Subject: Two-legged walking robot for our balance laboratory

Hello,

Our university group studies static and dynamic balance. We need a walking biped prototype with two legs and ten driven joints, five to a leg. A PC beside the walkway works out the gait; the robot only has to run its joints and report back over a serial line. We build one a year and change it often, so any joint must come apart with hand tools.

It walks indoors on a dry, flat floor, in steps of at least 60 mm. Every joint should reach 60°/s unloaded. We must know where the weight lies under each foot, and how far the body leans in both directions. Our gait software is written for a robot of 11.3 kg, so please aim for that. Standing, it must stay under 1,200 mm high and 650 mm wide to fit the walkway. Two people should be able to lift it at the hips without holding the drives.

Motor power comes from our 12 V, 30 A bench supply through a trailing cable. We plan for a mean of 90 W in a walk. The electronics must keep running for four hours when motor power is cut. An emergency stop on the robot and one at the PC must each cut the motors, and letting go of the button must not restart them.

The robot always works on a slack overhead safety line. The line ends in two screw links, each needing a 12 mm eye. It stops a fall of 100 mm with up to 1.8 kN.

Please keep bought parts and shop work below 8,000 euros. The maker is a small machining and sheet-metal shop. It cuts no gears, and its deburring drum takes nothing longer than 300 mm.

Kind regards,
Balance Laboratory

# The design

**Getting the weight over one foot**

Five joints a leg have to do three things: swing the leg, shorten it, and carry the body sideways over the standing foot with the sole flat. I choose hip pitch, hip roll, knee, ankle roll and ankle pitch. A turning axis in place of the ankle roll would let the robot steer, but a leg leaning 20° would then stand on the edge of its foot, with the other edge of a 70 mm sole 24 mm in the air. Steering isn't asked for, so it goes.

Hip roll and ankle roll lie 295 mm apart. Leaning the legs 20° moves the hips 295 × sin 20° = 101 mm. The legs themselves move less, so I estimate 62 mm for the weight as a whole. The feet stand with their middles 81.5 mm from the robot's middle and their inner sensors at 61.5 mm, so this brings the weight just past the inner sensors. To lift the other foot, the body must lean out as well. With the body leaning out by 5°, a leg at 20° asks only 15° of the hip. So I allow the hip 15° inward and 25° outward, and the ankle 20° each way.

I estimate 4.6 kg for body, crossbar and hip pitch drives, and 3.5 kg for each leg below them. On one leg with level hips, the standing hip roll holds the body at 86.5 mm and the other leg at about 190 mm: (4.58 × 0.0865 + 3.52 × 0.190) × 9.81 = 10.4 N m. The knee is worst with the weight at the heel, 81 mm behind it in the normal stance: 114 N × 0.081 m = 9.2 N m. The ankle pitch holds 6.8 N m with the weight on the front sensors, 60 mm ahead, and 8.6 N m if it reaches the toe. The ankle roll sees 114 N × 0.039 m = 4.4 N m at the foot's outer edge.

**One joint, ten times**

The shop cuts no gears and the budget is small, so I buy planetary gearmotors with brushed 12 V motors and encoders. Strain-wave gears would have less backlash, but I expect ten of them to use up the budget. Belts would let the motors lie along the legs, at the price of twenty pulleys and their tensioners. In line, the motors make the robot 455 mm wide at the knees, which the walkway allows.

Six joints use a 180:1 unit rated 7.5 N m (0.065 N m × 180 × 0.64); its peak of 11 N m covers the toe. The knee gets 256:1 for 10 N m, and still turns at 3,300 / 256 × 6 = 77°/s unloaded. The hip roll needs a longer motor: 0.095 × 195 × 0.70 = 13 N m. All three sizes share one face, one 12 mm shaft and one adapter, which saves drawings and set-ups.

The upper link carries a 13 mm motor plate with one double-row bearing, 20 × 32 × 10 mm. A flange turns in it and carries the next link. A fork with a second bearing would be stiffer. It needs ten more plates of 40 × 50 × 13 mm, about 42 g each when bored, and ten bearings of 24 g, or 0.66 kg on a robot that has none to spare. I accept the single bearing and take out the end play of its rings with shims picked at assembly.

In eight joints the flange is keyed and glued to the shaft, and two 3 mm spring pins pass the torque to the link. The hip pitch is different, because it takes about 13 N m of tilt when the robot stands on one leg. A keyed flange would pass part of that into the gearhead. So its shaft runs free through a 16 mm bore, and a steel dog turns the link by two arms in a slot. At the peak of 11 N m each arm presses with about 440 N on 2.6 × 6.5 mm, which is 26 MPa. The 0.06 mm of play in the slot adds a quarter of a degree of backlash.

Links and motor plates are milled from 6061 bar. Each lapped joint has a groove 2 mm deep, which sets the angle, and two M4 screws. Threads on both edges of the hip link and shank, and spot faces on both sides of the thigh and ankle link, let one piece serve either leg. The thigh is 16 mm square. Its 8 mm tongue is weakest at an M4 thread, where 12 mm of width remains, and an estimated 7.5 N m of tilt there gives 59 MPa. The flanges are turned from 7075, since a 20 mm journal leaves thin walls.

**Feet that weigh**

Each foot is 120 × 70 mm, with the ankle 75 mm behind the toe. Four force sensors sit between a 4 mm aluminium plate and a 3 mm acrylic sole, on centres of 90 × 40 mm. Rubber discs of 20 mm carry the load onto them. Two screws keep the sole on, but their lock nuts only touch, so the load passes through the sensors. A rubber tread is bonded below. The foot post stands 19 mm inboard of the foot's middle, and a bar 8 mm thick spreads its load into the plate.

**Body, line and wires**

The body stacks two driver boards, then the controller beside the encoder board, then the battery. That makes 430 mm of height on a width of 204 mm. With the battery on top the centre of mass is high and the robot tips more slowly. I fold the body from 1.5 mm 5052 sheet. Side walls of 4 mm plate would weigh 0.35 kg more for the pair. The front stays open for service, and one strap holds the battery.

The safety line first tempts me to put eyes on the top. But 1.8 kN in the middle of a folded top, between screws 186 mm apart, gives 84 N m and about 500 MPa, far past yield. So a 4 mm lug on each side wall takes 900 N in the wall's own plane. Four M4 screws hold it. The worst carries about 650 N and presses on its hole in the wall with 108 MPa. The eyes stand behind the back panel, so the line rises clear of the body.

Body and legs meet at a hip bar of 320 × 50 × 12 mm. Flat outriggers on its ends bring the span to 556 mm and serve as handles. They reach 50 mm past the knee motors. The hip bar, side walls and back panel are too long for the drum, so their edges are broken on the mill.

A comparator limits each motor's current: 3.75 A at the hip roll, 2.65 A at the knee and 2.8 A at the other three, 14.8 A a leg. Both legs at their limit draw 29.6 A, 0.4 A inside the supply before any tolerance. The logic has its own 4.5 Ah battery, of lithium iron phosphate. Either stop button drops a self-holding relay that cuts the motors, and only a separate start button pulls it in. The button on the robot is struck downward, so the blow tips it less than a push from behind would.

Motor and encoder leads leave through three connectors on one side wall, and the foot sensors' leads through the open front. They are tied on every link they pass and again at each motor, so no free length crosses more than one joint.

**Putting it together**

Bearings and flanges are pressed into the plates first. Each leg is then built from the hip down: shim, gearmotor on its adapter, next link. The legs go under the hip bar, and the finished body is bolted on top with three M5. After each switch-on the joints are zeroed one at a time, with a 3 mm gauge pin through plate and link. A gearmotor comes out by its four adapter screws, once the link below is off and its shaft is free: the retaining compound lets go when warmed.

**Check against the brief**

- Ten driven joints: met. Hand tools: met for links and gearmotors, with some heat at the glued shafts and a lever to draw the links off their spring pins. Missed for a bearing or flange, which needs a press: I must add a hand-screwed puller.
- Mass 11.3 kg: missed. I estimate 11.6 kg, of which the gearmotors are 5.7 kg and the battery 0.65 kg. A lead battery of the same size weighs 1.5 kg and would make it 12.5 kg. The robot is still 0.3 kg over: can the laboratory give its gait software the new figure?
- Height under 1,200 mm: met, 1,042 mm over the screw heads with straight legs.
- Width under 650 mm: met, 556 mm standing.
- 60°/s unloaded: met, 77°/s at the slowest joint, the knee.
- Steps of 60 mm: to be tested. The walk depends on stiff joint loops.
- 90 W mean: to be tested.
- Supply of 12 V and 30 A: to be tested. All ten limits together come to 29.6 A, which leaves almost nothing for their tolerance, so the limits must be lowered by it. The supply must be set to 13.8 V to make up for the drop in leads and bridges: does the laboratory's allow that?
- Four hours of logic: met, 4.5 Ah / 0.5 A = 9 h nominal, which leaves room for ageing.
- Serial line: wired to the PC by three cores of the grey tether; commands and reports are to be tested.
- Weight under the feet: not shown yet over the 90 × 40 mm between a foot's four sensors, which drift under a standing load: each must be calibrated, and its drift measured. Missed near the edges, where the sole pulls on its retaining screws and the readings are off. Soft springs under these screws' nuts must hold the sole on all four sensors when the weight is at an edge; their force has to be worked out, and uses up part of the sensors' range. Lean of the body: met at rest, with two accelerometers at right angles; missed in a step, where they also feel the motion: gyroscopes must be added beside them.
- Emergency stops: met on the robot, and letting go restarts nothing, as only the start button does. Missed at the PC: the loop is wired on to it, but the second latching button there, like the robot's and in a box of its own, must still be added.
- Safety line: the lugs meet an even pull by calculation, with 12 mm eyes and 900 N each: 108 MPa in the wall, which yields at 193 MPa. In a sideways fall one lug may take all 1.8 kN, or 216 MPa, so the walls need doubling plates there, worked out for a slanting pull too. The folds between walls and base, which carry about 1.4 kN for legs and crossbar, are to be tested.
- Lifting at the hips: met, at 69 MPa in an outrigger held at its tip, against a yield of 276 MPa.
- 8,000 euros: not costed; prices for parts and shop work must be added up before release. Shared joint parts, brushed motors and pieces that fit either leg serve it.

Some weak spots remain. There are no brakes, so the robot sinks when power goes, and the line must be on. The controller must then let go the relay on each driver board, which the battery would otherwise hold in, and the relay must lay a brake resistor across its motors' rail; the resistor's value has to be worked out, and how slowly the legs sink has to be tested. Joint limits are in software only, and the feet can meet if both hips roll fully inward: the controller refuses roll angles that bring them within 40 mm of each other, which leaves room for the sensor leads and the backlash. A lost count could drive a link past its range or onto a hand. Each joint needs a fixed stop just past its range; its place beside the adapter screws, and the blow that it must take, have to be worked out. Since a link can still catch a hand inside the range, hands must stay off the legs until the motors are cut and the line carries the robot. Holding a whole leg out at 45° asks an estimated 8.1 N m of the hip pitch, above its rating but below its peak, and so is the toe's 8.6 N m at the ankle pitch: how long the motors bear this has to be worked out. In motion the standing hip roll may touch its peak of 17 N m, so the gait must be slowed until it stays below. Gearhead backlash may approach one degree, and must be measured and allowed for in the gait. On the line the robot hangs about 5° forward, because the eyes are behind it.

The model that follows doesn't yet have the brake resistors, the joint stops, the springs for the soles, the gyroscopes, the PC's stop button or the walls' doubling plates. I hold back its release until the legs brake, the joints have their stops, the soles are sprung, the body has its gyroscopes, the PC has its stop button and either lug can take the whole pull.

design.py (build123d, millimetres) builds the pieces and their assembly, and ends with product, the parts list, where each made piece names the folder of its shop programs. Its other words: bodies: what moves as one, the first standing still; joins: how the copies of a body hold; joints: a tree, each at 0 in the pose drawn; holds_by: the pair that keeps a setting, or hand, or load; flexible: thin and springy; couples: gears, screws, belts and cables; cables: drawn only; order: each copy with the way it comes from, and how far; show: about six seconds of the product at work; yearly: how many are made in a year; spec: the ratings, loads, sizes and flows of such a product; drives: what moves each axis; balances: it walks, flies, swims or balances; unit: two parts of one bought reducer or screw; tolerances: datums, sizes and fits that matter, by piece. Part 1 of 3:

FILE: design.py
"""Ten-axis walking biped: an open sheet body on a hip bar, and two legs of five like gearmotor joints."""
import math
from collections import namedtuple

from build123d import *


# ---- Skeleton
LEG_SPACING = 200  # between the hip brackets
HIP_DROP = 75  # base of the body to the hip pitch axis
HIP_LINK = 85  # hip pitch to hip roll
THIGH = 220  # hip roll to knee
SHANK = 75  # knee to ankle roll
ANKLE_LINK = 75  # ankle roll to ankle pitch
ANKLE_HEIGHT = 80  # ankle pitch to the sole
THIGH_LEAN = 5  # stance: the knee stands ahead of the hip
SHANK_LEAN = 14  # and ahead of the ankle, so that the weight lies well clear of the heels

# ---- Gearmotors: planetary gearhead, brushed motor and optical encoder in line
Gearmotor = namedtuple("Gearmotor", "ratio stages gear_d gear_l can_d can_l rated peak speed")
STANDARD = Gearmotor(ratio=180, stages=4, gear_d=34, gear_l=32, can_d=42, can_l=63, rated=7.5, peak=11, speed=110)
KNEE = Gearmotor(ratio=256, stages=4, gear_d=36, gear_l=42, can_d=44, can_l=66, rated=10, peak=14, speed=78)
HIP_ROLL = Gearmotor(ratio=195, stages=3, gear_d=40, gear_l=44, can_d=44, can_l=76, rated=13, peak=17, speed=101)  # 95 mN m at 2.9 A, gears of 70 %
PILOT_D, PILOT_H = 18, 3
FACE_CIRCLE, FACE_THREAD = 28, 8  # four M3
SHAFT_D, SHAFT_PLAY = 12, 0.02
KEY_W, KEY_L, KEY_START = 4, 25, 5  # parallel key DIN 6885 A
KEY_IN_SHAFT, KEY_IN_HUB, KEYWAY_W = 2.5, 1.8, KEY_W + 0.05  # a hub's keyway is D10, so that it slides on
GEAR_FRONT, GEAR_WALL = 10, 3  # bearing cover and ring gear
CARRIER_T, PLANET_H = 3, 5  # last stage
PLANET_D, SUN_D = 10, 7
ROTOR_SHAFT_D, ARMATURE_D = 4, 28
CAN_WALL, END_BELL, BRUSH_ROOM = 1.5, 3, 14
CAP_R, CAP_TOP, CAP_L, CAP_WALL = 18, 25, 17, 1.5
WHEEL_D = 25
ENCODER_PLUG = (13, 11, 4)
PLUG_SUNK, PLUG_GRIP = 4, 0.04  # depth of the encoder's socket, and how tight the plugs sit
MOTOR_PLUG = (9, 6, 18)
TERMINAL_AT, TERMINAL_L = 14, 4  # face of the motor's terminal block, from the can's rear end, and its length
LATCH_W, LATCH_T, LATCH_GAP, LATCH_ROOT = 4, 0.8, 0.8, 2  # the sprung arm on each plug
BARB_H, BARB_L, BARB_PLAY = 0.5, 1.5, 0.1

# ---- Joint parts. Along a joint's axis from the gearhead's face lie adapter, motor plate with its bearing, gap, flange and link
ADAPTER_T, ADAPTER_FLOOR, ADAPTER_R = 5, 3.5, 4.5
PLATE_T, PLATE_W, PLATE_NOSE = 13, 40, 25  # motor plates
ARM_T, HEAD_R = 12, 19  # the links that the pitch joints drive
STACK = ADAPTER_T + PLATE_T
CORNER_SCREWS = PLATE_W - 2 * ADAPTER_R  # four M3 from plate to adapter
BEARING_ID, BEARING_OD, BEARING_W = 20, 32, 10  # double-row ball bearing 3804
BEARING_SEAT, JOURNAL_D = BEARING_OD - 0.01, BEARING_ID + 0.01  # the middles of M7 and k6
LIP_D, LIP_T = 29.5, 1  # the outer ring stands on this lip of the plate
BEARING_AT = STACK - LIP_T - BEARING_W
SHIM_T = 0.2  # one behind each ring, picked from 0.1 to 0.5 so that the ring has no end play
SHIM_AT = BEARING_AT - SHIM_T
OUTER_SHIM, INNER_SHIM = (LIP_D, 31.8), (20.1, 28)  # bore and outside
SPIGOT_D, SPIGOT_BORE, SPIGOT_LEAD = BEARING_OD - 0.03, 29, 0.3  # centres the adapter, and holds the outer ring to the lip
CBORE_D, CORNER_CBORE_DEPTH, FACE_SCREW_SEAT = 6, 6, 1.8
JOINT_GAP = 1
FLANGE_D, FLANGE_T = 34, 5
HUB_D, HUB_PLAY = 18, 0.04
COLLAR_D = 23  # the inner ring lies between the flange's collar and a circlip
CLIP_T, CLIP_GROOVE_D, CLIP_GROOVE_W, CLIP_LAND = 1.2, 19, 1.3, 1.5  # circlip DIN 471
CLIP_AT = SHIM_AT - CLIP_T  # the groove's far wall
JOURNAL_END = CLIP_AT - CLIP_LAND
FLANGE_FACE = STACK + JOINT_GAP + FLANGE_T
FLANGE_HOLES = (13, 24)  # four M3
SPOT_FACE = 1  # under their heads on a roll link
RECESS_D = FLANGE_D + 0.6
PIN_D, PIN_L, PIN_AT = 3, 8, 13.5  # two spring pins ISO 8752 carry the torque from flange to link
PIN_SUNK, PIN_LEAD = 4, 0.3  # they stand on the floors of blind holes, and the link's own screws draw it over them
PIN_HOLES = [(0, k * PIN_AT) for k in (-1, 1)]
ZERO_D, ZERO_HOLE = 3, (0, -20)  # reamed in plate and link: a gauge pin through both holds the joint straight while its counter is zeroed
SHAFT_L = STACK + JOINT_GAP + ARM_T
LEAD_IN = 0.5
# A hip pitch joint takes 13 N m of tilt, all in its bearing. Its shaft runs free through the flange, and turns the link by a dog that slides along a slot
FREE_BORE, RIM_D = 16, FLANGE_D - HUB_PLAY  # the hip flange clears shaft and key, and centres the link by its rim
DOG_D, DOG_L, DOG_W, DOG_SLEEVE = 19, 32, 6, 3  # hub, length and width over the arms, and how far the hub stands beyond them
DOG_FLOAT, DOG_PLAY = 0.5, 0.06  # room at its ends and faces, and between its flanks
DOG_TIP_R, DOG_ROOT_R, MOUTH_R = 2.2, 2.5, 2
DOG_T, DOG_ROOM = ARM_T - FLANGE_T - DOG_FLOAT, DOG_D + 3 * DOG_FLOAT
BLEND_R = 8
LAP_HOLES = (29, 42)  # two M4, from the axis of the plate's motor
LAP_THREAD = 8  # the lap screws enter 7 mm and are tightened to 3 N m
LAP_START, TAB_L = 22, 47  # where the link ends, and where the plate ends
GROOVE_DEPTH, GROOVE_PLAY, GROOVE_R = 2, 0.1, 3.5
ROLL_TAB_W, PITCH_TAB_W = 22, 24
BAR = 16  # square section of the thigh, and the ankle link's depth fore and aft
ROLL_HEAD = (22, 34)
ROLL_HEAD_R, ROLL_HEAD_TAPER = 4, 10
TONGUE_T, SHOULDER_AT = 8, 51
ANKLE_CRANK = 6  # the ankle link's tongue stands this far inboard of its head
ROLL_FACE = FLANGE_FACE + BAR / 2  # gearhead face, behind the leg's centre line
ARM_W = 2 * (ROLL_FACE - STACK + GROOVE_DEPTH)  # hip link and shank, fore and aft
CLEAR = {3: 3.4, 4: 4.5, 5: 5.5}
TAP_DRILL = {3: 2.5, 4: 3.3, 5: 4.2}
PITCH = {3: 0.5, 4: 0.7, 5: 0.8}
COUNTERSINK = {4: 9.1}  # ISO 10642 heads

# ---- The leg steps inward at each pitch joint: distances from the robot's middle
ARM_AT = SHAFT_L - ARM_T / 2  # from a gearhead's face to the middle of its link
HIP_FACE_X = LEG_SPACING / 2 + PLATE_T / 2 + ADAPTER_T
HIP_LINK_X = HIP_FACE_X - ARM_AT
KNEE_FACE_X = HIP_LINK_X + STACK - GROOVE_DEPTH
SHANK_X = KNEE_FACE_X - ARM_AT
ANKLE_FACE_X = SHANK_X - ANKLE_CRANK + STACK - GROOVE_DEPTH
POST_X = ANKLE_FACE_X - ARM_AT

# ---- Foot
FOOT_W, FOOT_L, FOOT_R, TOE = 70, 120, 3, 75
FLAT_T = 4  # foot plates, riser and lugs
TREAD_T, SOLE_T, DISC_T, SENSOR_T = 1.5, 3, 1.5, 0.5
SENSOR_D, DISC_D, SENSOR_GRID, SENSOR_TAIL_W = 25.4, 20, (40, 90), 7
FOOT_BAR = (56, 24, 8)
FOOT_SCREWS = (38, 14)  # four M4 from below: the inner pair enters the post, and the outer pair has nuts
POST_THREAD = 12
FOOT_X = POST_X + FOOT_SCREWS[0] / 2
FOOT_Y = FOOT_L / 2 - TOE  # middle of the foot, from the ankle
RETAINERS = (-48, 28)  # their lock nuts only touch, so that all load passes through the sensors
RETAINER_CBORE_D, RETAINER_CBORE_DEPTH = 6.5, 1.5  # open through the tread, for the key
FOOT_SOCKET, FOOT_SOCKET_Y = (16, 7, 8), -26
SENSOR_Z = TREAD_T + SOLE_T + DISC_T
FOOT_PLATE_Z = SENSOR_Z + SENSOR_T
POST_L = ANKLE_HEIGHT - FOOT_PLATE_Z - FLAT_T - FOOT_BAR[2] + GROOVE_DEPTH

# ---- Crossbar
HIP_BAR = (320, 50, 12)
SPAN = 556
OUTRIGGER_W, OUTRIGGER_T, OUTRIGGER_START = 32, 6, 112
OUTRIGGER_SCREW_X, OUTRIGGER_SCREWS = 125, 16
RISER = (116, 75)
BRACKET_SCREWS, BRACKET_THREAD = 22, 13  # two M5
BRACKET_L = HIP_DROP - FLAT_T - HIP_BAR[2] + GROOVE_DEPTH
M5_CBORE_D, M5_CBORE_DEPTH = 10, 5.3
BODY_BOLTS = [(-45, 12), (45, 12), (0, 41)]  # across, and back from the front
RISER_SCREWS = [(-50, 64), (50, 64)]  # hold the rear of the base down
BASE_NUTS = BODY_BOLTS + RISER_SCREWS

# ---- Body: x across, y back from the front, z up from the base
BODY_W, BODY_H = 204, 430
BODY_D = 80
SHEET, BEND_R, LIP, LIP_HOLE = 1.5, 1.5, 14, 9
NOTCH = 4  # corner relief of a tray
FRAME_D = BODY_D - SHEET
WALL_H = BODY_H - 2 * SHEET
WALL_SETBACK = LIP - SHEET + 0.5
LIP_X = BODY_W / 2 - LIP_HOLE
CLINCH_HOLE = {3: 4.2, 5: 6.4}
END_SCREWS_Y = (14, 64)
BACK_SCREWS_Z = (30, 153, 277, 400)
STRAP_Z, STRAP_W = 359, 27
SHELF_Z, SHELF_SCREWS_Y = 296, (20, 58)
SHELF_L, SHELF_W = BODY_W - 2 * SHEET, FRAME_D - 2 * NOTCH
GROMMET_X, GROMMET_Y, GROMMET_HOLE, GROMMET_BORE = 68, 52, 14, 10
BATTERY = (90, 70, 101)  # 12.8 V 4.5 Ah lithium block with 4.8 mm tabs
BATTERY_TAB_X, BATTERY_TAB_Y = 30, 14
BATTERY_TAB, BATTERY_LID = (4.8, 0.8, 6), 12
FUSE_HOLDER, RECEPTACLE, RECEPTACLE_NOSE = (14, 22, 10), (8, 14, 9), 6  # on the plus and the minus tab
FOAM_T, FOAM_Y, FOAM_GRIP = 25, 6, 1.5  # firm closed-cell polyethylene, drawn at its free size
FOAM_LEAD = (4, 10)  # lead-in for the battery: across, and along its way
SIDE_GAP, TOP_GAP = (SHELF_L - BATTERY[0]) / 2, BODY_H - SHEET - SHELF_Z - BATTERY[2]
SIDE_FOAM_L, TOP_FOAM_L = 124, 38
BACK_PAD = (60, 60, 12)  # soft polyurethane
DSUB_Y, DSUB_Z = 30, (234, 152, 94)  # encoders, right leg's motors, left leg's motors
DSUB_FLANGE, DSUB_SCREWS, DSUB_SHELL = (39.2, 12.5, 0.8), 33.3, (24.6, 7.8)  # D-sub, shell size A, IEC 60807
DSUB_REAR, DSUB_CUTOUT = (27.5, 10.7), (28.8, 11.4)  # its rear shell, and its window in a panel
POST_H = 6
HOOD = (42, 16, 42)
HOOD_EAR, HOOD_NECK, BACKSHELL_L, BACKSHELL_EAR, BACKSHELL_NECK = 24.5, 16, 7, 2, 26
GLANDS_AT, GLAND_THREADS, GLAND_PLAY = [(20, 26), (48, 42)], (16, 12), 0.2  # M16 x 1.5 for power, M12 x 1.5 for the serial line
TETHER_D = 9.3  # control cable 2 x 4 mm2
LUG_Y, LUG_Z, LUG_W, LUG_R = 34, 399, 46, 6  # a lug on each wall reaches behind the body, for a screw link of the overhead safety line
EYE_Y, EYE_D, EYE_RIM = 97, 12, 7
LUG_HOLES = [(y, k * 15) for y in (42, 68) for k in (-1, 1)]  # four M4: back from the front, and up from the eye
STOP_X, STOP_Z, STOP_OUT, STOP_HOLE = 58, 379, 23, 22.3  # it is struck downward, on a bracket behind the body
STOP_BRACKET_L, STOP_ANGLE, STOP_ANGLE_T = 60, 40, 3
STOP_BRACKET_HOLES = [(k * 24, 12) for k in (-1, 1)]  # across, and down from its top
STOP_GROMMET_AT = (STOP_X, 312)
START_AT, START_HOLE = (-68, 330), 12.2
TOGGLE_AT, TOGGLE_HOLE = (-68, 360), 6.2
STRIP_X, STRIP_Y, STRIP_POLES, STRIP_PITCH, STRIP_W, STRIP_BODY_H = 30, 42, 5, 10, 19, 7.4
STRIP_SCREWS = [(s * STRIP_X + k * (STRIP_POLES - 2) * STRIP_PITCH / 2, STRIP_Y) for s in (-1, 1) for k in (-1, 1)]
BLOCK, BLOCK_Y = (40, 26, 18), 56  # carries the accelerometers
BLOCK_SCREWS = [(-12, 6), (4, 6)]
ACCEL, ACCEL_HOLES, ACCEL_X = (23, 15, 5), 17, -6

# ---- Boards: size, the places of their screws, and of their sockets
Board = namedtuple("Board", "w h holes sockets")
BOARD_T, BOARD_HOLE, BACK_STANDOFF, WALL_STANDOFF = 1.6, 3.2, 10, 6


def grid(dx, dy):
    return [(i * dx / 2, k * dy / 2) for i in (-1, 1) for k in (-1, 1)]


DRIVER = Board(166, 74, grid(158, 66) + [(24, -33)], {"power": (-62, -29), "motors": (-6, -29), "control": (52, -29)})
CONTROLLER = Board(100, 98, grid(92, 90), {
    "left driver": (20, -41), "right driver": (-20, -41), "encoders": (42, 0), "left foot": (-44, -22), "right foot": (-44, -1), "serial": (-44, 18),
    "battery": (-32, 43), "switch": (-20, 43), "start": (-44, 33), "stop": (-23, 30), "pitch sensor": (14, 43), "roll sensor": (28, 43)})
POLE_PITCH = {"battery": 3.96, "stop": 3, "switch": 2.5, "start": 2}  # JST VH, Micro-Fit, JST XH and JST PH: each two-pole lead fits its own socket only
COUNTER = Board(60, 98, grid(52, 90), {"encoders": (22, 0), "controller": (-23, 0)})
DIVIDER = Board(36, 76, grid(28, 68), {"sensors": (0, -26), "controller": (0, 26)})
DRIVERS_AT, CONTROLLER_AT, COUNTER_AT = [(0, 59), (0, 137)], (-33, 229), (53, 229)
DIVIDERS_AT = [(24, 125), (24, 215)]
BRIDGES_X = [-38 + 24 * k for k in range(5)]
BRIDGE = (20, 4.5, 11)  # TO-220 with 11 leads
BRIDGE_LIFT, BRIDGE_HOLE_Z, BRIDGE_TOP, BRIDGE_TAB_T = 4, 18, 22, 1.6
SINK, SINK_Y = (120, 15, 36), 24  # it stands on the back panel, on heat paste, so that the panel sheds most of the heat
SINK_BASE, SINK_FOOT, FIN_T, FINS_Z = 4.5, 5, 1.5, (14, 23, 34.5)
SINK_DROP = BACK_STANDOFF - SHEET  # its foot lies so far under the driver board
SINK_HOLE_Z = SINK_DROP + BOARD_T + BRIDGE_HOLE_Z
SINK_SCREWS = [(BRIDGES_X[2] + k * 44, SINK_Y + 10) for k in (-1, 0, 1)]
SINK_NOTCH = (BRIDGES_X[2] - SINK[0] / 2 - 1, BRIDGES_X[2] + SINK[0] / 2 + 1, SINK_Y - 1)  # in the driver board: its two ends and its floor
NOTCH_R = 1

# ---- Leg leads: each is tied on every link that it passes, and again on its motor, so that no free length crosses more than one joint
LEAD_D, LAYER = 2.6, 2.5
BUNDLE = [(2.8 * u, LAYER * v) for v, row in enumerate([(-0.5, 0.5, -1.5, 1.5), (0, -1, 1), (-0.5, 0.5, -1.5, 1.5)]) for u in row]  # each lead's place among its neighbours
TIE_W, TIE_T, TIE_HEAD = 2.5, 1, (5, 3.6, 4.7)
BAR_TIE_X, BRACKET_TIE_Z, THIGH_TIES_AT, POST_TIE_Z = 80, 34, (80, 140), 42  # from the middle, the hip pitch axis, the hip roll axis and the sole
HARNESS_TIES = {1: ((210, 34, 48), -18), -1: ((182, 46, 62), 20)}  # gather each leg's leads beside the body: place, and lean
GEARHEAD_TIE_AT, MOTOR_TIE_AT = 20, 10  # from the gearhead's face, and from the can's front end

ON_BASE = (Align.CENTER, Align.CENTER, Align.MIN)
HANGING = (Align.CENTER, Align.CENTER, Align.MAX)


# ---- Shared features
def rims(part, radius, z):
    """The round edges of that radius at that height."""
    return [e for e in part.edges().filter_by(GeomType.CIRCLE) if abs(e.radius - radius) < 1e-3 and abs(e.arc_center.Z - z) < 1e-3]


def tapped_hole(size, depth):
    """A blind tapped hole below z = 0, drilled three pitches deeper than its thread."""
    with BuildPart() as hole:
        Cylinder(size / 2, depth, align=HANGING)
        Cylinder(TAP_DRILL[size] / 2, depth + 3 * PITCH[size], align=HANGING)
    return hole.part


def paddle(width, length):
    """A round head with a narrower shank that runs downward."""
    with BuildSketch() as outline:
        Circle(HEAD_R)
        Rectangle(width, length, align=(Align.CENTER, Align.MAX))
        fillet([v for v in outline.vertices() if abs(abs(v.X) - width / 2) < 1e-3 and abs(v.Y) < HEAD_R], BLEND_R)
    return outline.sketch


def plate_outline(top_w, top):
    """A motor plate's head, which runs up to y = top; toward a narrower top it tapers at 45 degrees."""
    half, step = PLATE_W / 2, (PLATE_W - top_w) / 2
    flank = [(half, -PLATE_NOSE), *([(half, half), (top_w / 2, half + step)] if step else []), (top_w / 2, top)]
    with BuildSketch() as outline:
        Polygon(*flank, *[(-x, y) for x, y in reversed(flank)], align=None)
        fillet([v for v in outline.vertices() if v.Y < top], BLEND_R)
    return outline.sketch


def bearing_seat():
    """What a plate loses for its joint: the bearing's seat, four sunk screws and the zeroing hole. The link's side lies on z = 0."""
    with BuildPart() as seat:
        with BuildSketch(Plane.XZ):
            r = BEARING_SEAT / 2
            Polygon((0, 0), (LIP_D / 2, 0), (LIP_D / 2, LIP_T), (r, LIP_T), (r, PLATE_T - LEAD_IN), (r + LEAD_IN, PLATE_T), (0, PLATE_T), align=None)
        revolve(axis=Axis.Z)
        with GridLocations(CORNER_SCREWS, CORNER_SCREWS, 2, 2):
            Cylinder(CLEAR[3] / 2, PLATE_T, align=ON_BASE)
            Cylinder(CBORE_D / 2, CORNER_CBORE_DEPTH, align=ON_BASE)
        with Locations(ZERO_HOLE):
            Cylinder(ZERO_D / 2, PLATE_T, align=ON_BASE)
    return seat.part


# ---- Leg pieces
def motor_plate(tab_w, groove_w):
    with BuildPart() as plate:
        extrude(plate_outline(tab_w, TAB_L), PLATE_T)
        add(bearing_seat(), mode=Mode.SUBTRACT)
        with BuildSketch():  # the link lies in this groove
            with Locations((0, LAP_START - GROOVE_R)):
                RectangleRounded(groove_w + GROOVE_PLAY, TAB_L, GROOVE_R, align=(Align.CENTER, Align.MIN))
        extrude(amount=GROOVE_DEPTH, mode=Mode.SUBTRACT)
        with Locations(*[(0, y) for y in LAP_HOLES]):
            Hole(CLEAR[4] / 2)
    return plate.part


def make_roll_plate():
    return motor_plate(ROLL_TAB_W, ARM_T)


def make_pitch_plate():
    return motor_plate(PITCH_TAB_W, BAR)


def make_hip_bracket():
    with BuildPart() as bracket:
        extrude(plate_outline(PLATE_W, BRACKET_L), PLATE_T)
        add(bearing_seat(), mode=Mode.SUBTRACT)
        with Locations(*[Plane((k * BRACKET_SCREWS / 2, BRACKET_L, PLATE_T / 2), z_dir=(0, 1, 0)).location for k in (-1, 1)]):
            add(tapped_hole(5, BRACKET_THREAD), mode=Mode.SUBTRACT)
    return bracket.part


def make_motor_adapter():
    """The gearhead is screwed to its underside, and its spigot enters the bearing's seat."""
    with BuildPart() as adapter:
        with BuildSketch():
            RectangleRounded(PLATE_W, PLATE_W, ADAPTER_R)
        extrude(amount=ADAPTER_T)
        Cylinder(SPIGOT_D / 2, SHIM_AT, align=ON_BASE)
        with Locations((0, 0, SHIM_AT)):
            CounterBoreHole(PILOT_D / 2, SPIGOT_BORE / 2, SHIM_AT - ADAPTER_FLOOR)
        chamfer(rims(adapter, PILOT_D / 2, 0), LEAD_IN)
        chamfer(rims(adapter, SPIGOT_D / 2, SHIM_AT), SPIGOT_LEAD)
        with Locations((0, 0, SHIM_AT)), PolarLocations(FACE_CIRCLE / 2, 4, 45):
            CounterBoreHole(CLEAR[3] / 2, CBORE_D / 2, SHIM_AT - FACE_SCREW_SEAT)
        with GridLocations(CORNER_SCREWS, CORNER_SCREWS, 2, 2):
            Hole(3 / 2)  # M3
    return adapter.part


def flange_holes(thickness, pins=PIN_HOLES):
    """What a link loses for its flange's screws and pins, and its zeroing hole."""
    with BuildPart() as holes:
        for places, d in ((grid(*FLANGE_HOLES), CLEAR[3]), ([*pins, ZERO_HOLE], PIN_D)):
            with Locations(*places):
                Cylinder(d / 2, thickness, align=ON_BASE)
    return holes.part


def tapped_paddle(width, length, threads, depth):
    """The blank of a link that a pitch joint drives. threads: the mouths of its M4 holes."""
    with BuildPart() as blank:
        extrude(paddle(width, length), ARM_T)
        with Locations(*[Plane((x, y, ARM_T / 2), z_dir=out).location for x, y, out in threads]):
            add(tapped_hole(4, depth), mode=Mode.SUBTRACT)
    return blank.part


def pitch_arm(*sizes):
    """The flange lies in a recess of its head, and centres it by the hub."""
    with BuildPart() as arm:
        add(tapped_paddle(*sizes))
        with Locations((0, 0, ARM_T)):
            CounterBoreHole(HUB_D / 2, RECESS_D / 2, FLANGE_T)
        chamfer(rims(arm, HUB_D / 2, ARM_T - FLANGE_T), LEAD_IN)
        add(flange_holes(ARM_T), mode=Mode.SUBTRACT)
        chamfer(rims(arm, PIN_D / 2, ARM_T - FLANGE_T), PIN_LEAD)
    return arm.part


def dog_outline(hub, length, width, root):
    """A round hub with two arms along y."""
    with BuildSketch() as outline:
        Circle(hub / 2)
        RectangleRounded(width, length, DOG_TIP_R)
        fillet([v for v in outline.vertices() if abs(abs(v.X) - width / 2) < 1e-3 and abs(v.Y) < hub / 2], root)
    return outline.sketch


def dog_slot():
    return dog_outline(DOG_ROOM, DOG_L + 2 * DOG_FLOAT, DOG_W + DOG_PLAY, MOUTH_R)


def edge_threads(reach):
    """Both edges are tapped for the roll plate, so that one piece serves either leg."""
    return [(k * ARM_W / 2, y - reach, (k, 0, 0)) for k in (-1, 1) for y in LAP_HOLES]


POST_THREADS = [(k * FOOT_SCREWS[1] / 2, -POST_L, (0, -1, 0)) for k in (-1, 1)]


def make_hip_link():
    """The dog's slot runs along the link, which is the way that the link shifts as its bearing tilts."""
    with BuildPart() as link:
        add(tapped_paddle(ARM_W, HIP_LINK - LAP_START, edge_threads(HIP_LINK), LAP_THREAD))
        with Locations((0, 0, ARM_T)):
            Cylinder(FLANGE_D / 2, FLANGE_T, align=HANGING, mode=Mode.SUBTRACT)
        chamfer(rims(link, FLANGE_D / 2, ARM_T), LEAD_IN)
        extrude(dog_slot(), ARM_T, mode=Mode.SUBTRACT)
        add(flange_holes(ARM_T, pins=()), mode=Mode.SUBTRACT)
    return link.part


def make_shank():
    return pitch_arm(ARM_W, SHANK - LAP_START, edge_threads(SHANK), LAP_THREAD)


def make_foot_post():
    return pitch_arm(FOOT_BAR[1], POST_L, POST_THREADS, POST_THREAD)


def roll_arm(reach, crank, outer, inner):
    """A link that a roll joint drives: head, shank, and a tongue for the pitch plate. outer, inner: the corners of its flanks, downward."""
    x, y = ROLL_HEAD[0] / 2, ROLL_HEAD[1] / 2
    shoulder, end = SHOULDER_AT - reach, LAP_START - reach
    with BuildPart() as arm:
        with BuildSketch() as outline:
            Polygon((-x, y), *inner, (-crank - TONGUE_T, end), (-crank, end), (-crank, shoulder), *outer[::-1], (x, y), align=None)
            fillet(outline.vertices().group_by(Axis.Y)[-1], ROLL_HEAD_R)
            fillet(outline.vertices().sort_by_distance((-crank, shoulder, 0))[0], GROOVE_R)
        extrude(amount=BAR)
        Hole(HUB_D / 2)
        chamfer(rims(arm, HUB_D / 2, 0) + rims(arm, HUB_D / 2, BAR), LEAD_IN)
        add(flange_holes(BAR), mode=Mode.SUBTRACT)
        chamfer(rims(arm, PIN_D / 2, 0) + rims(arm, PIN_D / 2, BAR), PIN_LEAD)
        with Locations((0, 0, 0), (0, 0, BAR - SPOT_FACE)), GridLocations(*FLANGE_HOLES, 2, 2):  # on both faces, so that one piece serves either leg
            Cylinder(CBORE_D / 2, SPOT_FACE, align=ON_BASE, mode=Mode.SUBTRACT)
        with Locations(*[Plane((-crank, at - reach, BAR / 2), z_dir=(1, 0, 0)).location for at in LAP_HOLES]):
            Cylinder(4 / 2, TONGUE_T, align=HANGING, mode=Mode.SUBTRACT)  # M4
    return arm.part


def make_thigh():
    neck = [(ROLL_HEAD[0] / 2, -ROLL_HEAD[1] / 2), (BAR / 2, -ROLL_HEAD[1] / 2 - ROLL_HEAD_TAPER)]
    return roll_arm(THIGH, 0, neck + [(BAR / 2, SHOULDER_AT - THIGH)], [(-x, y) for x, y in neck])


def make_ankle_link():
    x, y = ROLL_HEAD[0] / 2, -ROLL_HEAD[1] / 2
    return roll_arm(ANKLE_LINK, ANKLE_CRANK, [(x, SHOULDER_AT - ANKLE_LINK)], [(-x, y + ROLL_HEAD_TAPER), (-ANKLE_CRANK - TONGUE_T, y)])


def flange_flank(rim):
    """A flange's section, from the journal's end over groove and collar to the face of its disc; z counts from the gearhead's face."""
    journal, groove, collar, back = JOURNAL_D / 2, CLIP_GROOVE_D / 2, STACK - LIP_T, STACK + JOINT_GAP
    return [(journal - LEAD_IN, JOURNAL_END), (journal, JOURNAL_END + LEAD_IN),
            (journal, CLIP_AT), (groove, CLIP_AT), (groove, CLIP_AT + CLIP_GROOVE_W), (journal, CLIP_AT + CLIP_GROOVE_W),
            (journal, collar), (COLLAR_D / 2, collar), (COLLAR_D / 2, back), (rim / 2, back), (rim / 2, FLANGE_FACE)]


def keyway(length):
    with BuildPart() as slot:
        Box(SHAFT_D / 2 + KEY_IN_HUB, KEYWAY_W, length, align=(Align.MIN, Align.CENTER, Align.MIN))
    return slot.part


def make_output_flange():
    """Journal, collar, disc and hub on a keyed bore."""
    bore, hub = SHAFT_D / 2, (HUB_D - HUB_PLAY) / 2
    with BuildPart() as flange:
        with BuildSketch(Plane.XZ):
            Polygon((bore, JOURNAL_END + LEAD_IN), (bore + LEAD_IN, JOURNAL_END), *flange_flank(FLANGE_D),
                    (hub, FLANGE_FACE), (hub, SHAFT_L - LEAD_IN), (hub - LEAD_IN, SHAFT_L), (bore, SHAFT_L), align=None)
        revolve(axis=Axis.Z)
        add(keyway(SHAFT_L), mode=Mode.SUBTRACT)
        with GridLocations(*FLANGE_HOLES, 2, 2):
            Hole(3 / 2)  # M3
        with Locations(*[(x, y, FLANGE_FACE) for x, y in PIN_HOLES]):
            Cylinder(PIN_D / 2, PIN_SUNK, align=HANGING, mode=Mode.SUBTRACT)
    return flange.part


def make_hip_flange():
    """Journal, collar and disc round a free bore, with room for the dog's hub."""
    floor = FLANGE_FACE - DOG_SLEEVE
    with BuildPart() as flange:
        with BuildSketch(Plane.XZ):
            Polygon((FREE_BORE / 2, JOURNAL_END), *flange_flank(RIM_D), (DOG_ROOM / 2, FLANGE_FACE), (DOG_ROOM / 2, floor), (FREE_BORE / 2, floor), align=None)
        revolve(axis=Axis.Z)
        with GridLocations(*FLANGE_HOLES, 2, 2):
            Hole(3 / 2)  # M3
    return flange.part


def make_drive_dog():
    """Its face on z = 0 lies flush with the shaft's end."""
    with BuildPart() as dog:
        extrude(dog_outline(DOG_D, DOG_L, DOG_W, DOG_ROOT_R), DOG_T)
        with Locations((0, 0, DOG_T)):
            Cylinder(DOG_D / 2, DOG_SLEEVE, align=ON_BASE)
        Hole(SHAFT_D / 2)
        chamfer(rims(dog, SHAFT_D / 2, DOG_T + DOG_SLEEVE), LEAD_IN)
        add(keyway(DOG_T + DOG_SLEEVE), mode=Mode.SUBTRACT)
    return dog.part


# ---- Foot pieces; their origin lies under the ankle, on the foot's centre line
def foot_outline():
    with BuildSketch() as outline:
        with Locations((0, FOOT_Y)):
            RectangleRounded(FOOT_W, FOOT_L, FOOT_R)
    return outline.sketch


def make_foot_bar():
    with BuildPart() as bar:
        Box(*FOOT_BAR, align=ON_BASE)
        with Locations((-FOOT_SCREWS[0] / 2, 0, FOOT_BAR[2])):  # the post stands in this slot
            Box(ARM_T + GROOVE_PLAY, FOOT_BAR[1], GROOVE_DEPTH, align=HANGING, mode=Mode.SUBTRACT)
        with GridLocations(*FOOT_SCREWS, 2, 2):
            Hole(CLEAR[4] / 2)
    return bar.part


def make_foot_plate():
    with BuildPart() as plate:
        extrude(foot_outline(), FLAT_T)
        with Locations(Rot(180, 0, 0)), GridLocations(*FOOT_SCREWS, 2, 2):
            CounterSinkHole(CLEAR[4] / 2, COUNTERSINK[4] / 2, counter_sink_angle=90)
        with Locations(*[(0, y) for y in RETAINERS]):
            Hole(CLEAR[3] / 2)
    return plate.part


def make_sole():
    with BuildPart() as sole:
        extrude(foot_outline(), SOLE_T)
        with Locations(*[Pos(0, y) * Rot(180, 0, 0) for y in RETAINERS]):
            CounterBoreHole(CLEAR[3] / 2, RETAINER_CBORE_D / 2, RETAINER_CBORE_DEPTH)
    return sole.part


def make_tread():
    with BuildPart() as tread:
        extrude(foot_outline(), TREAD_T)
        with Locations(*[(0, y) for y in RETAINERS]):
            Hole(RETAINER_CBORE_D / 2)
    return tread.part


def make_load_disc():
    with BuildPart() as disc:
        Cylinder(DISC_D / 2, DISC_T, align=ON_BASE)
    return disc.part


# ---- Crossbar pieces; y = 0 lies on the hip pitch axis
BAR_BOLTS = [(x, y - HIP_BAR[1] / 2) for x, y in BODY_BOLTS]
BRACKET_HOLES = grid(LEG_SPACING, BRACKET_SCREWS)
OUTRIGGER_Y = (OUTRIGGER_W - HIP_BAR[1]) / 2
OUTRIGGER_HOLES = [(x, y + OUTRIGGER_Y) for x, y in grid(2 * OUTRIGGER_SCREW_X, OUTRIGGER_SCREWS)]


def make_hip_bar():
    with BuildPart() as bar:
        Box(*HIP_BAR, align=ON_BASE)
        with GridLocations(LEG_SPACING, 0, 2, 1):  # the brackets stand in these slots
            Box(PLATE_T + GROOVE_PLAY, HIP_BAR[1], GROOVE_DEPTH, align=ON_BASE, mode=Mode.SUBTRACT)
        with Locations(*[Pos(x, y, HIP_BAR[2]) for x, y in BRACKET_HOLES], *[Pos(x, y) * Rot(180, 0, 0) for x, y in BAR_BOLTS]):
            CounterBoreHole(CLEAR[5] / 2, M5_CBORE_D / 2, M5_CBORE_DEPTH)
        with Locations(*OUTRIGGER_HOLES):
            Hole(5 / 2)  # M5
    return bar.part


def make_outrigger():
    with BuildPart() as outrigger:
        with BuildSketch():
            with Locations((OUTRIGGER_START, 0)):
                RectangleRounded(SPAN / 2 - OUTRIGGER_START, OUTRIGGER_W, 2, align=(Align.MIN, Align.CENTER))
            with Locations((OUTRIGGER_SCREW_X, 0)), GridLocations(0, OUTRIGGER_SCREWS, 1, 2):
                Circle(CLEAR[5] / 2, mode=Mode.SUBTRACT)
        extrude(amount=OUTRIGGER_T)
    return outrigger.part


def make_riser():
    with BuildPart() as riser:
        with BuildSketch():
            RectangleRounded(*RISER, 2, align=(Align.CENTER, Align.MIN))
            with Locations(*BASE_NUTS):
                Circle(CLEAR[5] / 2, mode=Mode.SUBTRACT)
            with Locations(*STRIP_SCREWS):
                Circle(3 / 2, mode=Mode.SUBTRACT)  # M3
        extrude(amount=FLAT_T)
    return riser.part


# ---- Sheet pieces of the body: the web's outer face lies on z = 0, and the lips rise from it
def lip_section():
    with BuildSketch() as section:
        with Locations((-BEND_R - SHEET, BEND_R + SHEET)):
            Circle(BEND_R + SHEET)
            Circle(BEND_R, mode=Mode.SUBTRACT)
            Rectangle(LIP, LIP, align=(Align.MIN, Align.MAX), mode=Mode.INTERSECT)
        with Locations((0, BEND_R + SHEET)):
            Rectangle(SHEET, LIP - BEND_R - SHEET, align=(Align.MAX, Align.MIN))
    return section.sketch


def tray(length, width, setback, ends, web_holes, lip_holes, cutouts=()):
    """A lip on each long edge, short of the ends by setback, and with ends one on each short edge too.
    web_holes: (x, y, d). lip_holes: (x, y) on the tray's edge, each for a clinch nut. cutouts: (x, y) of D-sub windows."""
    bend = BEND_R + SHEET
    lips = [((0, k * width / 2), (0, k), length - 2 * setback) for k in (-1, 1)]
    lips += [((k * length / 2, 0), (k, 0), width - 2 * NOTCH) for k in (-1, 1) if ends]
    with BuildPart() as piece:
        with BuildSketch():
            Rectangle(length - 2 * setback, width - 2 * bend)
            if ends:
                Rectangle(length - 2 * bend, width - 2 * NOTCH)
            for x, y, d in web_holes:
                with Locations((x, y)):
                    Circle(d / 2, mode=Mode.SUBTRACT)
            for place in cutouts:
                with Locations(place):
                    RectangleRounded(*DSUB_CUTOUT, 2, mode=Mode.SUBTRACT)
                    SlotCenterToCenter(DSUB_SCREWS, BOARD_HOLE, mode=Mode.SUBTRACT)
        extrude(amount=SHEET)
        for middle, (i, k), run in lips:
            extrude(Plane(middle, x_dir=(i, k, 0), z_dir=(k, -i, 0)) * lip_section(), run / 2, both=True)
        for x, y in lip_holes:
            out = (0, y, 0) if abs(y) == width / 2 else (x, 0, 0)
            with Locations(Plane((x, y, LIP_HOLE), z_dir=out).location):
                Cylinder(CLINCH_HOLE[3] / 2, SHEET, align=HANGING, mode=Mode.SUBTRACT)
    return piece.part


def wall(side, holes, windows=()):
    """A side wall; holes and windows are given as in the body, by y and z."""
    def on_web(y, z):
        return z - BODY_H / 2, side * (y - FRAME_D / 2)

    holes = [*holes, *[(y, LUG_Z + z, CLEAR[4]) for y, z in LUG_HOLES], *[(y, SHELF_Z - LIP_HOLE, CLEAR[3]) for y in SHELF_SCREWS_Y]]
    nuts = [(0, STRAP_Z)] + [(FRAME_D, z) for z in BACK_SCREWS_Z] + [(y, z) for y in END_SCREWS_Y for z in (SHEET, BODY_H - SHEET)]
    return tray(WALL_H, FRAME_D, WALL_SETBACK, True, [(*on_web(y, z), d) for y, z, d in holes], [on_web(*p) for p in nuts], [on_web(*p) for p in windows])


def make_socket_wall():
    return wall(1, [], [(DSUB_Y, z) for z in DSUB_Z])


def make_tether_wall():
    standoffs = [(y + u, z + v, CLINCH_HOLE[3]) for y, z in DIVIDERS_AT for u, v in DIVIDER.holes]
    return wall(-1, standoffs + [(y, z, d + GLAND_PLAY) for (y, z), d in zip(GLANDS_AT, GLAND_THREADS)])


END_HOLES = [(s * LIP_X, y, CLEAR[3]) for s in (-1, 1) for y in END_SCREWS_Y]


def make_base():
    holes = END_HOLES + [(x, y, CLINCH_HOLE[5]) for x, y in BASE_NUTS] + [(x, y, CLEAR[3]) for x, y in STRIP_SCREWS]
    return tray(BODY_W, FRAME_D, 0, False, [(x, y - FRAME_D / 2, d) for x, y, d in holes], [(0, FRAME_D / 2)])


def make_top():
    holes = END_HOLES + [(x, BLOCK_Y + y, CLEAR[3]) for x, y in BLOCK_SCREWS]
    return tray(BODY_W, FRAME_D, 0, False, [(x, FRAME_D / 2 - y, d) for x, y, d in holes], [(0, -FRAME_D / 2)])


def make_shelf():
    holes = [(s * GROMMET_X, FRAME_D / 2 - GROMMET_Y, GROMMET_HOLE) for s in (-1, 1)]
    return tray(SHELF_L, SHELF_W, NOTCH, True, holes, [(s * SHELF_L / 2, FRAME_D / 2 - y) for s in (-1, 1) for y in SHELF_SCREWS_Y])


BACK_SCREWS = [(s * LIP_X, z) for s in (1, -1) for z in BACK_SCREWS_Z] + [(0, LIP_HOLE), (0, BODY_H - LIP_HOLE)]
BACK_BOARDS = [(DRIVER, DRIVERS_AT[0]), (DRIVER, DRIVERS_AT[1]), (CONTROLLER, CONTROLLER_AT), (COUNTER, COUNTER_AT)]
BACK_STANDOFFS = [(x + u, z + v) for board, (x, z) in BACK_BOARDS for u, v in board.holes]
BACK_SINK_SCREWS = [(x + u, z + v) for x, z in DRIVERS_AT for u, v in SINK_SCREWS]
STOP_SCREWS = [(STOP_X + u, STOP_Z - v) for u, v in STOP_BRACKET_HOLES]


def make_back_panel():
    with BuildPart() as panel:
        with BuildSketch():
            RectangleRounded(BODY_W, BODY_H, BEND_R + SHEET, align=(Align.CENTER, Align.MIN))
            for places, d in ((BACK_SCREWS + BACK_SINK_SCREWS, CLEAR[3]), (BACK_STANDOFFS + STOP_SCREWS, CLINCH_HOLE[3]),
                              ([STOP_GROMMET_AT], GROMMET_HOLE), ([START_AT], START_HOLE), ([TOGGLE_AT], TOGGLE_HOLE)):
                with Locations(*places):
                    Circle(d / 2, mode=Mode.SUBTRACT)
        extrude(amount=SHEET)
    return panel.part


def make_strap():
    with BuildPart() as strap:
        with BuildSketch():
            RectangleRounded(BODY_W, STRAP_W, 1)
            with GridLocations(2 * LIP_X, 0, 2, 1):
                Circle(CLEAR[3] / 2, mode=Mode.SUBTRACT)
        extrude(amount=SHEET)
    return strap.part


def make_safety_lug():
    """x runs back from the body's front, and the countersunk face lies on z = 0. One piece serves either wall."""
    nose = EYE_D / 2 + EYE_RIM
    with BuildPart() as lug:
        with BuildSketch() as outline:
            flank = [(LUG_Y, -LUG_W / 2), (BODY_D, -LUG_W / 2), (EYE_Y + nose, -nose)]
            Polygon(*flank, *[(x, -y) for x, y in reversed(flank)], align=None)
            fillet(outline.vertices().group_by(Axis.X)[-1], nose)
            fillet([v for v in outline.vertices() if v.X <= BODY_D], LUG_R)
            with Locations((EYE_Y, 0)):
                Circle(EYE_D / 2, mode=Mode.SUBTRACT)
        extrude(amount=FLAT_T)
        with Locations(*[Pos(x, y) * Rot(180, 0, 0) for x, y in LUG_HOLES]):
            CounterSinkHole(CLEAR[4] / 2, COUNTERSINK[4] / 2, counter_sink_angle=90)
    return lug.part


STOP_SEAT = Plane((0, 0, STOP_OUT), x_dir=(0, 0, 1), z_dir=(0, -1, 0)).location


def make_stop_bracket():
    """An angle along x: the leg on z = 0 lies on the back panel and hangs down along y, and the other carries the button."""
    with BuildPart() as bracket:
        Box(STOP_BRACKET_L, STOP_ANGLE, STOP_ANGLE_T, align=(Align.CENTER, Align.MIN, Align.MIN))
        Box(STOP_BRACKET_L, STOP_ANGLE_T, STOP_ANGLE, align=(Align.CENTER, Align.MIN, Align.MIN))
        with Locations(*STOP_BRACKET_HOLES):
            Hole(CLEAR[3] / 2)
        with Locations(STOP_SEAT):
            Hole(STOP_HOLE / 2)
    return bracket.part


def packing_section(gap):
    """The edge on x = 0 is glued to the body, and the battery comes in along y, over the bevel."""
    reach = gap + FOAM_GRIP
    return [(0, 0), (reach - FOAM_LEAD[0], 0), (reach, FOAM_LEAD[1]), (reach, FOAM_T), (0, FOAM_T)]


def packing(gap, length):
    with BuildPart() as block:
        with BuildSketch():
            Polygon(*packing_section(gap), align=None)
        extrude(amount=length / 2, both=True)
    return block.part


def make_side_packing():
    return packing(SIDE_GAP, SIDE_FOAM_L)


def make_top_packing():
    return packing(TOP_GAP, TOP_FOAM_L)


def make_back_pad():
    with BuildPart() as pad:
        with BuildSketch():
            RectangleRounded(*BACK_PAD[:2], 2)
        extrude(amount=BACK_PAD[2])
    return pad.part


ACCEL_SEATS = [Plane((ACCEL_X, -BLOCK[1] / 2, BLOCK[2] / 2), x_dir=(1, 0, 0), z_dir=(0, -1, 0)).location,
               Plane((BLOCK[0] / 2, 0, BLOCK[2] / 2), x_dir=(0, 1, 0), z_dir=(1, 0, 0)).location]
BLOCK_THREADS = [seat * Pos(k * ACCEL_HOLES / 2, 0) for seat in ACCEL_SEATS for k in (-1, 1)] + [Pos(x, y, BLOCK[2]) for x, y in BLOCK_SCREWS]
BLOCK_THREAD_DEPTH = 6


def make_sensor_block():
    with BuildPart() as block:
        Box(*BLOCK, align=ON_BASE)
        with Locations(*BLOCK_THREADS):
            add(tapped_hole(3, BLOCK_THREAD_DEPTH), mode=Mode.SUBTRACT)
    return block.part


SINK_SECTION = [(0, 0), (SINK[1], 0), (SINK[1], SINK_FOOT), (SINK_BASE, SINK_FOOT),
                *[p for z in FINS_Z for p in ((SINK_BASE, z), (SINK[1], z), (SINK[1], z + FIN_T), (SINK_BASE, z + FIN_T))][:-1], (0, SINK[2])]


def make_heat_sink():
    """A finned profile; x runs as on the driver board, the bridges' tabs lie on y = 0, and the back panel on z = 0."""
    with BuildPart() as sink:
        with BuildSketch(Plane.YZ.offset(BRIDGES_X[2])):
            Polygon(*SINK_SECTION, align=None)
        extrude(amount=SINK[0] / 2, both=True)
        with Locations(*[Plane((x, SINK_BASE, SINK_HOLE_Z), z_dir=(0, 1, 0)).location for x in BRIDGES_X]):
            Cylinder(3 / 2, SINK_BASE, align=HANGING, mode=Mode.SUBTRACT)  # M3
        with Locations(*[(x, y - SINK_Y) for x, y in SINK_SCREWS]):
            Cylinder(3 / 2, SINK_FOOT, align=ON_BASE, mode=Mode.SUBTRACT)  # M3
    return sink.part


def bare_board(board, notch=None):
    with BuildPart() as piece:
        with BuildSketch():
            Rectangle(board.w, board.h)
            with Locations(*board.holes):
                Circle(BOARD_HOLE / 2, mode=Mode.SUBTRACT)
            if notch:
                left, right, floor = notch
                with Locations((left, floor)):
                    RectangleRounded(right - left, board.h, NOTCH_R, align=(Align.MIN, Align.MIN), mode=Mode.SUBTRACT)
        extrude(amount=BOARD_T)
    return piece.part


def make_driver_board():
    return bare_board(DRIVER, SINK_NOTCH)


def make_controller_board():
    return bare_board(CONTROLLER)


def make_encoder_board():
    return bare_board(COUNTER)


def make_divider_board():
    return bare_board(DIVIDER)


# ---- Bought gearmotor: the gearhead's face lies on z = 0, the shaft points to +z and the plugs to +y. Teeth and windings are left off
KEY_SEAT = Plane((SHAFT_D / 2 - KEY_IN_SHAFT, 0, KEY_START + KEY_L / 2), x_dir=(0, 0, 1), z_dir=(1, 0, 0)).location


def can_end(m):
    return -m.gear_l - m.can_l


def make_gearhead(m):
    with BuildPart() as housing:
        Cylinder(m.gear_d / 2, m.gear_l, align=HANGING)
        chamfer(housing.edges().group_by(Axis.Z)[-1], 0.4)
        with BuildSketch(Plane.XY.offset(-GEAR_FRONT), Plane.XY.offset(GEAR_WALL - m.gear_l)):  # seams of cover, ring gear and motor flange
            Circle(m.gear_d / 2)
            Circle(m.gear_d / 2 - 0.3, mode=Mode.SUBTRACT)
        extrude(amount=0.5, mode=Mode.SUBTRACT)
        Cylinder((PILOT_D - 0.02) / 2, PILOT_H, align=ON_BASE)
        with Locations((0, 0, -GEAR_FRONT)):
            Cylinder(m.gear_d / 2 - GEAR_WALL, m.gear_l - GEAR_FRONT - GEAR_WALL, align=HANGING, mode=Mode.SUBTRACT)
        Hole(SHAFT_D / 2 + 0.02)
        with PolarLocations(FACE_CIRCLE / 2, 4, 45):
            Cylinder(3 / 2, FACE_THREAD, align=HANGING, mode=Mode.SUBTRACT)
    return housing.part

def make_gearhead_shaft(m):
    """The output shaft with its keyway, and the last carrier with its planets."""
    with BuildPart() as shaft:
        with Locations((0, 0, SHAFT_L)):
            Cylinder((SHAFT_D - SHAFT_PLAY) / 2, SHAFT_L + GEAR_FRONT + CARRIER_T, align=HANGING)
        chamfer(shaft.edges().group_by(Axis.Z)[-1], LEAD_IN)
        with Locations((0, 0, -GEAR_FRONT - CARRIER_T)):
            Cylinder(m.gear_d / 2 - GEAR_WALL - 1, CARRIER_T - 0.1, align=ON_BASE)
            with PolarLocations((SUN_D + PLANET_D) / 2 + 0.2, 3):
                Cylinder(PLANET_D / 2, PLANET_H, align=HANGING)
        with BuildSketch(Plane(KEY_SEAT)):
            SlotOverall(KEY_L, KEY_W)
        extrude(amount=KEY_W, mode=Mode.SUBTRACT)
    return shaft.part


def make_gear_train(m):
    """The fast stages, each a sun on a carrier with three planets, as one piece."""
    top, fast = -GEAR_FRONT - CARRIER_T - PLANET_H - 0.2, m.stages - 1
    stage = (top + m.gear_l - GEAR_WALL - 0.2) / fast
    with BuildPart() as train:
        with Locations((0, 0, top - fast * stage)):
            Cylinder(SUN_D / 2, fast * stage + PLANET_H, align=ON_BASE)
        for k in range(fast):
            with Locations((0, 0, top - k * stage)):
                Cylinder(m.gear_d / 2 - GEAR_WALL - 1, stage / 3, align=HANGING)
                with PolarLocations((SUN_D + PLANET_D) / 2 + 0.2, 3, 60 * k):
                    Cylinder(PLANET_D / 2, stage - 0.2, align=HANGING)
        with Locations((0, 0, top - fast * stage)):
            Cylinder(ROTOR_SHAFT_D / 2, 4, align=ON_BASE, mode=Mode.SUBTRACT)
    return train.part


def make_motor_can(m):
    """Steel can with end bells, two magnets, two brushes and the terminal block."""
    r, rear = m.can_d / 2, can_end(m)
    with BuildPart() as can:
        with Locations((0, 0, rear)):
            Cylinder(r, m.can_l, align=ON_BASE)
        chamfer(can.edges().filter_by(GeomType.CIRCLE), 1)
        with Locations((0, 0, rear + END_BELL)):
            Cylinder(r - CAN_WALL, m.can_l - 2 * END_BELL, align=ON_BASE, mode=Mode.SUBTRACT)
        with BuildSketch(Plane.XY.offset(rear + END_BELL + BRUSH_ROOM)):
            Circle(r - CAN_WALL)
            Circle(ARMATURE_D / 2 + 0.5, mode=Mode.SUBTRACT)
            Rectangle(m.can_d, 10, mode=Mode.SUBTRACT)
        extrude(amount=m.can_l - 2 * END_BELL - BRUSH_ROOM - 5)
        with Locations((0, 0, rear + END_BELL)):
            with PolarLocations(5.2, 2, 90):
                Box(10, 5, 7, align=(Align.MIN, Align.CENTER, Align.MIN))
            with PolarLocations(r, 2, 0):  # brush windows
                Box(6, 9, 5, align=ON_BASE, mode=Mode.SUBTRACT)
        with Locations((0, r - 1, rear + TERMINAL_AT)):
            Box(MOTOR_PLUG[0], MOTOR_PLUG[1] + 1, TERMINAL_L, align=(Align.CENTER, Align.MIN, Align.MAX))
            with Locations((0, 1 + MOTOR_PLUG[1] / 2)):
                Box(5, 2, 6, align=ON_BASE)
        Hole(ROTOR_SHAFT_D / 2 + 0.02)
    return can.part


def make_armature(m):
    rear = can_end(m)
    stack = m.can_l - 2 * END_BELL - BRUSH_ROOM - 5
    with BuildPart() as armature:
        with Locations((0, 0, rear - CAP_L + 5)):
            Cylinder(ROTOR_SHAFT_D / 2, CAP_L - 5 + m.can_l + GEAR_WALL + 4.2, align=ON_BASE)
        with Locations((0, 0, rear + END_BELL + 0.1)):
            Cylinder(5, m.can_l - 2 * END_BELL - 0.2, align=ON_BASE)  # commutator and thrust collar
        with Locations((0, 0, rear + END_BELL + BRUSH_ROOM + stack / 2)):
            Cylinder(ARMATURE_D / 2, stack)
            with PolarLocations(ARMATURE_D / 2, 7):
                Box(5, 2, stack, mode=Mode.SUBTRACT)
            Cylinder(ARMATURE_D / 2 - 3, stack + 8)  # winding heads
    return armature.part


def make_encoder(m):
    with BuildPart() as cap:
        with BuildSketch(Plane.XY.offset(can_end(m))) as outline:
            Circle(CAP_R)
            Rectangle(2 * CAP_R, CAP_TOP, align=(Align.CENTER, Align.MIN))
            fillet(outline.vertices().group_by(Axis.Y)[-1], 6)
        extrude(amount=-CAP_L)
        chamfer(cap.edges().group_by(Axis.Z)[0], 1)
        with Locations((0, 0, can_end(m) - CAP_L / 2)):
            Cylinder(CAP_R - CAP_WALL, CAP_L - 2 * CAP_WALL, mode=Mode.SUBTRACT)
            with Locations((0, CAP_R - 4)):  # the reader straddles the wheel
                Box(12, 10, 8)
            Cylinder(WHEEL_D / 2 + 0.5, 2, mode=Mode.SUBTRACT)
            Cylinder(ROTOR_SHAFT_D, CAP_L, align=ON_BASE, mode=Mode.SUBTRACT)
            with Locations((0, CAP_TOP)):  # five-way socket
                Box(ENCODER_PLUG[0], 2 * PLUG_SUNK, ENCODER_PLUG[2] - PLUG_GRIP, mode=Mode.SUBTRACT)
            with Locations((0, CAP_TOP - PLUG_SUNK)):  # the latch's way in, and the window that its barb catches in
                Box(LATCH_W + 0.4, PLUG_SUNK, ENCODER_PLUG[2] / 2 + LATCH_GAP + LATCH_T, align=(Align.CENTER, Align.MIN, Align.MAX), mode=Mode.SUBTRACT)
                Box(LATCH_W + 0.4, BARB_L + BARB_PLAY, CAP_L, align=(Align.CENTER, Align.MIN, Align.MAX), mode=Mode.SUBTRACT)
    return cap.part


def make_code_wheel(m):
    with BuildPart() as wheel:
        with Locations((0, 0, can_end(m) - CAP_L / 2)):
            Cylinder(WHEEL_D / 2, 0.6)
            Cylinder(4.5, 6)
        Hole(ROTOR_SHAFT_D / 2, 200)
    return wheel.part


def make_motor_plug():
    """Its latch reaches over the terminal block, and hooks behind it."""
    top, root, catch = MOTOR_PLUG[1] / 2, MOTOR_PLUG[2] / 3, -TERMINAL_L - BARB_PLAY
    under, over = top + LATCH_GAP, top + LATCH_GAP + LATCH_T
    with BuildPart() as plug:
        Box(*MOTOR_PLUG, align=ON_BASE)
        chamfer(plug.edges().filter_by(Axis.Z).group_by(Axis.Y)[-1], 1.5)  # polarising bevels
        Box(5, 2 - PLUG_GRIP, 6, align=ON_BASE, mode=Mode.SUBTRACT)
        with BuildSketch(Plane.YZ):
            Polygon((top, root), (under, root), (under, catch), (top - BARB_H, catch), (under, catch - BARB_L), (over, catch - BARB_L),
                    (over, root + LATCH_ROOT), (top, root + LATCH_ROOT), align=None)
        extrude(amount=LATCH_W / 2, both=True)
    return plug.part


def make_encoder_plug():
    """Its latch goes into the socket with it, and is pressed to let go."""
    end, face = ENCODER_PLUG[1], -ENCODER_PLUG[2] / 2
    under, over = face - LATCH_GAP, face - LATCH_GAP - LATCH_T
    with BuildPart() as plug:
        Box(*ENCODER_PLUG, align=(Align.CENTER, Align.MIN, Align.CENTER))
        chamfer(plug.edges().filter_by(Axis.Y).group_by(Axis.Z)[0], 0.8)  # polarising bevels
        with BuildSketch(Plane.YZ):
            Polygon((end, face), (end - LATCH_ROOT, face), (end - LATCH_ROOT, under), (0, under), (0, over), (BARB_L, over - BARB_H), (BARB_L, over), (end, over), align=None)
        extrude(amount=LATCH_W / 2, both=True)
    return plug.part


# ---- Other bought parts
def make_ring(bore, outside, width):
    with BuildPart() as ring:
        Cylinder(outside / 2, width, align=ON_BASE)
        Hole(bore / 2)
    return ring.part


def make_screw(kind, size, length):
    """A hexagon socket screw: cap ISO 4762, button ISO 7380 or countersunk ISO 10642."""
    r, tip = size / 2, 0.12 * size
    if kind == "cap":
        rim, top = {3: 2.75, 4: 3.5, 5: 4.25}[size], size
        head = [(r, 0), (rim, 0), (rim, 0.9 * top), (rim - 0.1 * top, top)]
    elif kind == "button":
        top = 0.55 * size
        head = [(r, 0), (0.95 * size, 0), (0.95 * size, 0.15 * top), (0.75 * size, 0.65 * top), (0.45 * size, top)]
    else:
        top = 0
        head = [(r, -0.62 * size), (1.12 * size, 0)]
    with BuildPart() as screw:
        with BuildSketch(Plane.XZ):
            Polygon((0, -length), (r - tip, -length), (r, tip - length), *head, (0, top), align=None)
        revolve(axis=Axis.Z)
        with BuildSketch(Plane.XY.offset(top)):
            RegularPolygon((size / 2 + 1 if kind == "cap" else size / 2 + 0.5) / 2, 6, major_radius=False)
        extrude(amount=-0.4 * size, mode=Mode.SUBTRACT)
    return screw.part


def make_nut(size, flats, height, collar=0):
    with BuildPart() as nut:
        with BuildSketch():
            RegularPolygon(flats / 2, 6, major_radius=False)
        extrude(amount=height)
        if collar:
            Cylinder(0.47 * flats, collar, align=ON_BASE)
        Hole(size / 2)
    return nut.part


def make_clinch_nut(size, body_d, body_h):
    with BuildPart() as nut:
        Cylinder(body_d / 2, body_h, align=ON_BASE)
        Cylinder(CLINCH_HOLE[size] / 2, 0.9, align=HANGING)
        Hole(size / 2)
    return nut.part


def make_outer_ring():
    """With its shields, which lie under its faces."""
    with BuildPart() as ring:
        add(make_ring(24, BEARING_OD, BEARING_W))
        with Locations((0, 0, 0), (0, 0, BEARING_W)):
            Cylinder(28.4 / 2, 1, mode=Mode.SUBTRACT)
    return ring.part


def make_circlip():
    inner, lug, back, gap, hole = CLIP_GROOVE_D / 2, 4, 2.6, 3.6, 2
    with BuildPart() as clip:
        with BuildSketch():
            with Locations((0, 0.2 * back)):
                Circle(inner + 0.8 * back)  # off centre: the ring thins toward its lugs
            Rectangle(gap + 2 * lug, inner + lug, align=(Align.CENTER, Align.MAX))
            Circle(inner + lug, mode=Mode.INTERSECT)
            Circle(inner, mode=Mode.SUBTRACT)
            Rectangle(gap, inner + lug, align=(Align.CENTER, Align.MAX), mode=Mode.SUBTRACT)
            with PolarLocations(inner + lug / 2, 2, -109, 76):  # for the pliers
                Circle(hole / 2, mode=Mode.SUBTRACT)
        extrude(amount=CLIP_T)
    return clip.part


def make_key():
    with BuildPart() as key:
        with BuildSketch():
            SlotOverall(KEY_L, KEY_W)
        extrude(amount=KEY_W)
        chamfer(key.edges().group_by(Axis.Z)[0] + key.edges().group_by(Axis.Z)[-1], 0.2)
    return key.part


def make_spring_pin():
    """Drawn as fitted; its slot lies along x, in the line of its load."""
    with BuildPart() as pin:
        Cylinder(PIN_D / 2, PIN_L, align=ON_BASE)
        chamfer(pin.edges().filter_by(GeomType.CIRCLE), PIN_D / 10)
        Hole(0.3 * PIN_D)
        Box(PIN_D, 0.12 * PIN_D, PIN_L, align=(Align.MIN, Align.CENTER, Align.MIN), mode=Mode.SUBTRACT)
    return pin.part
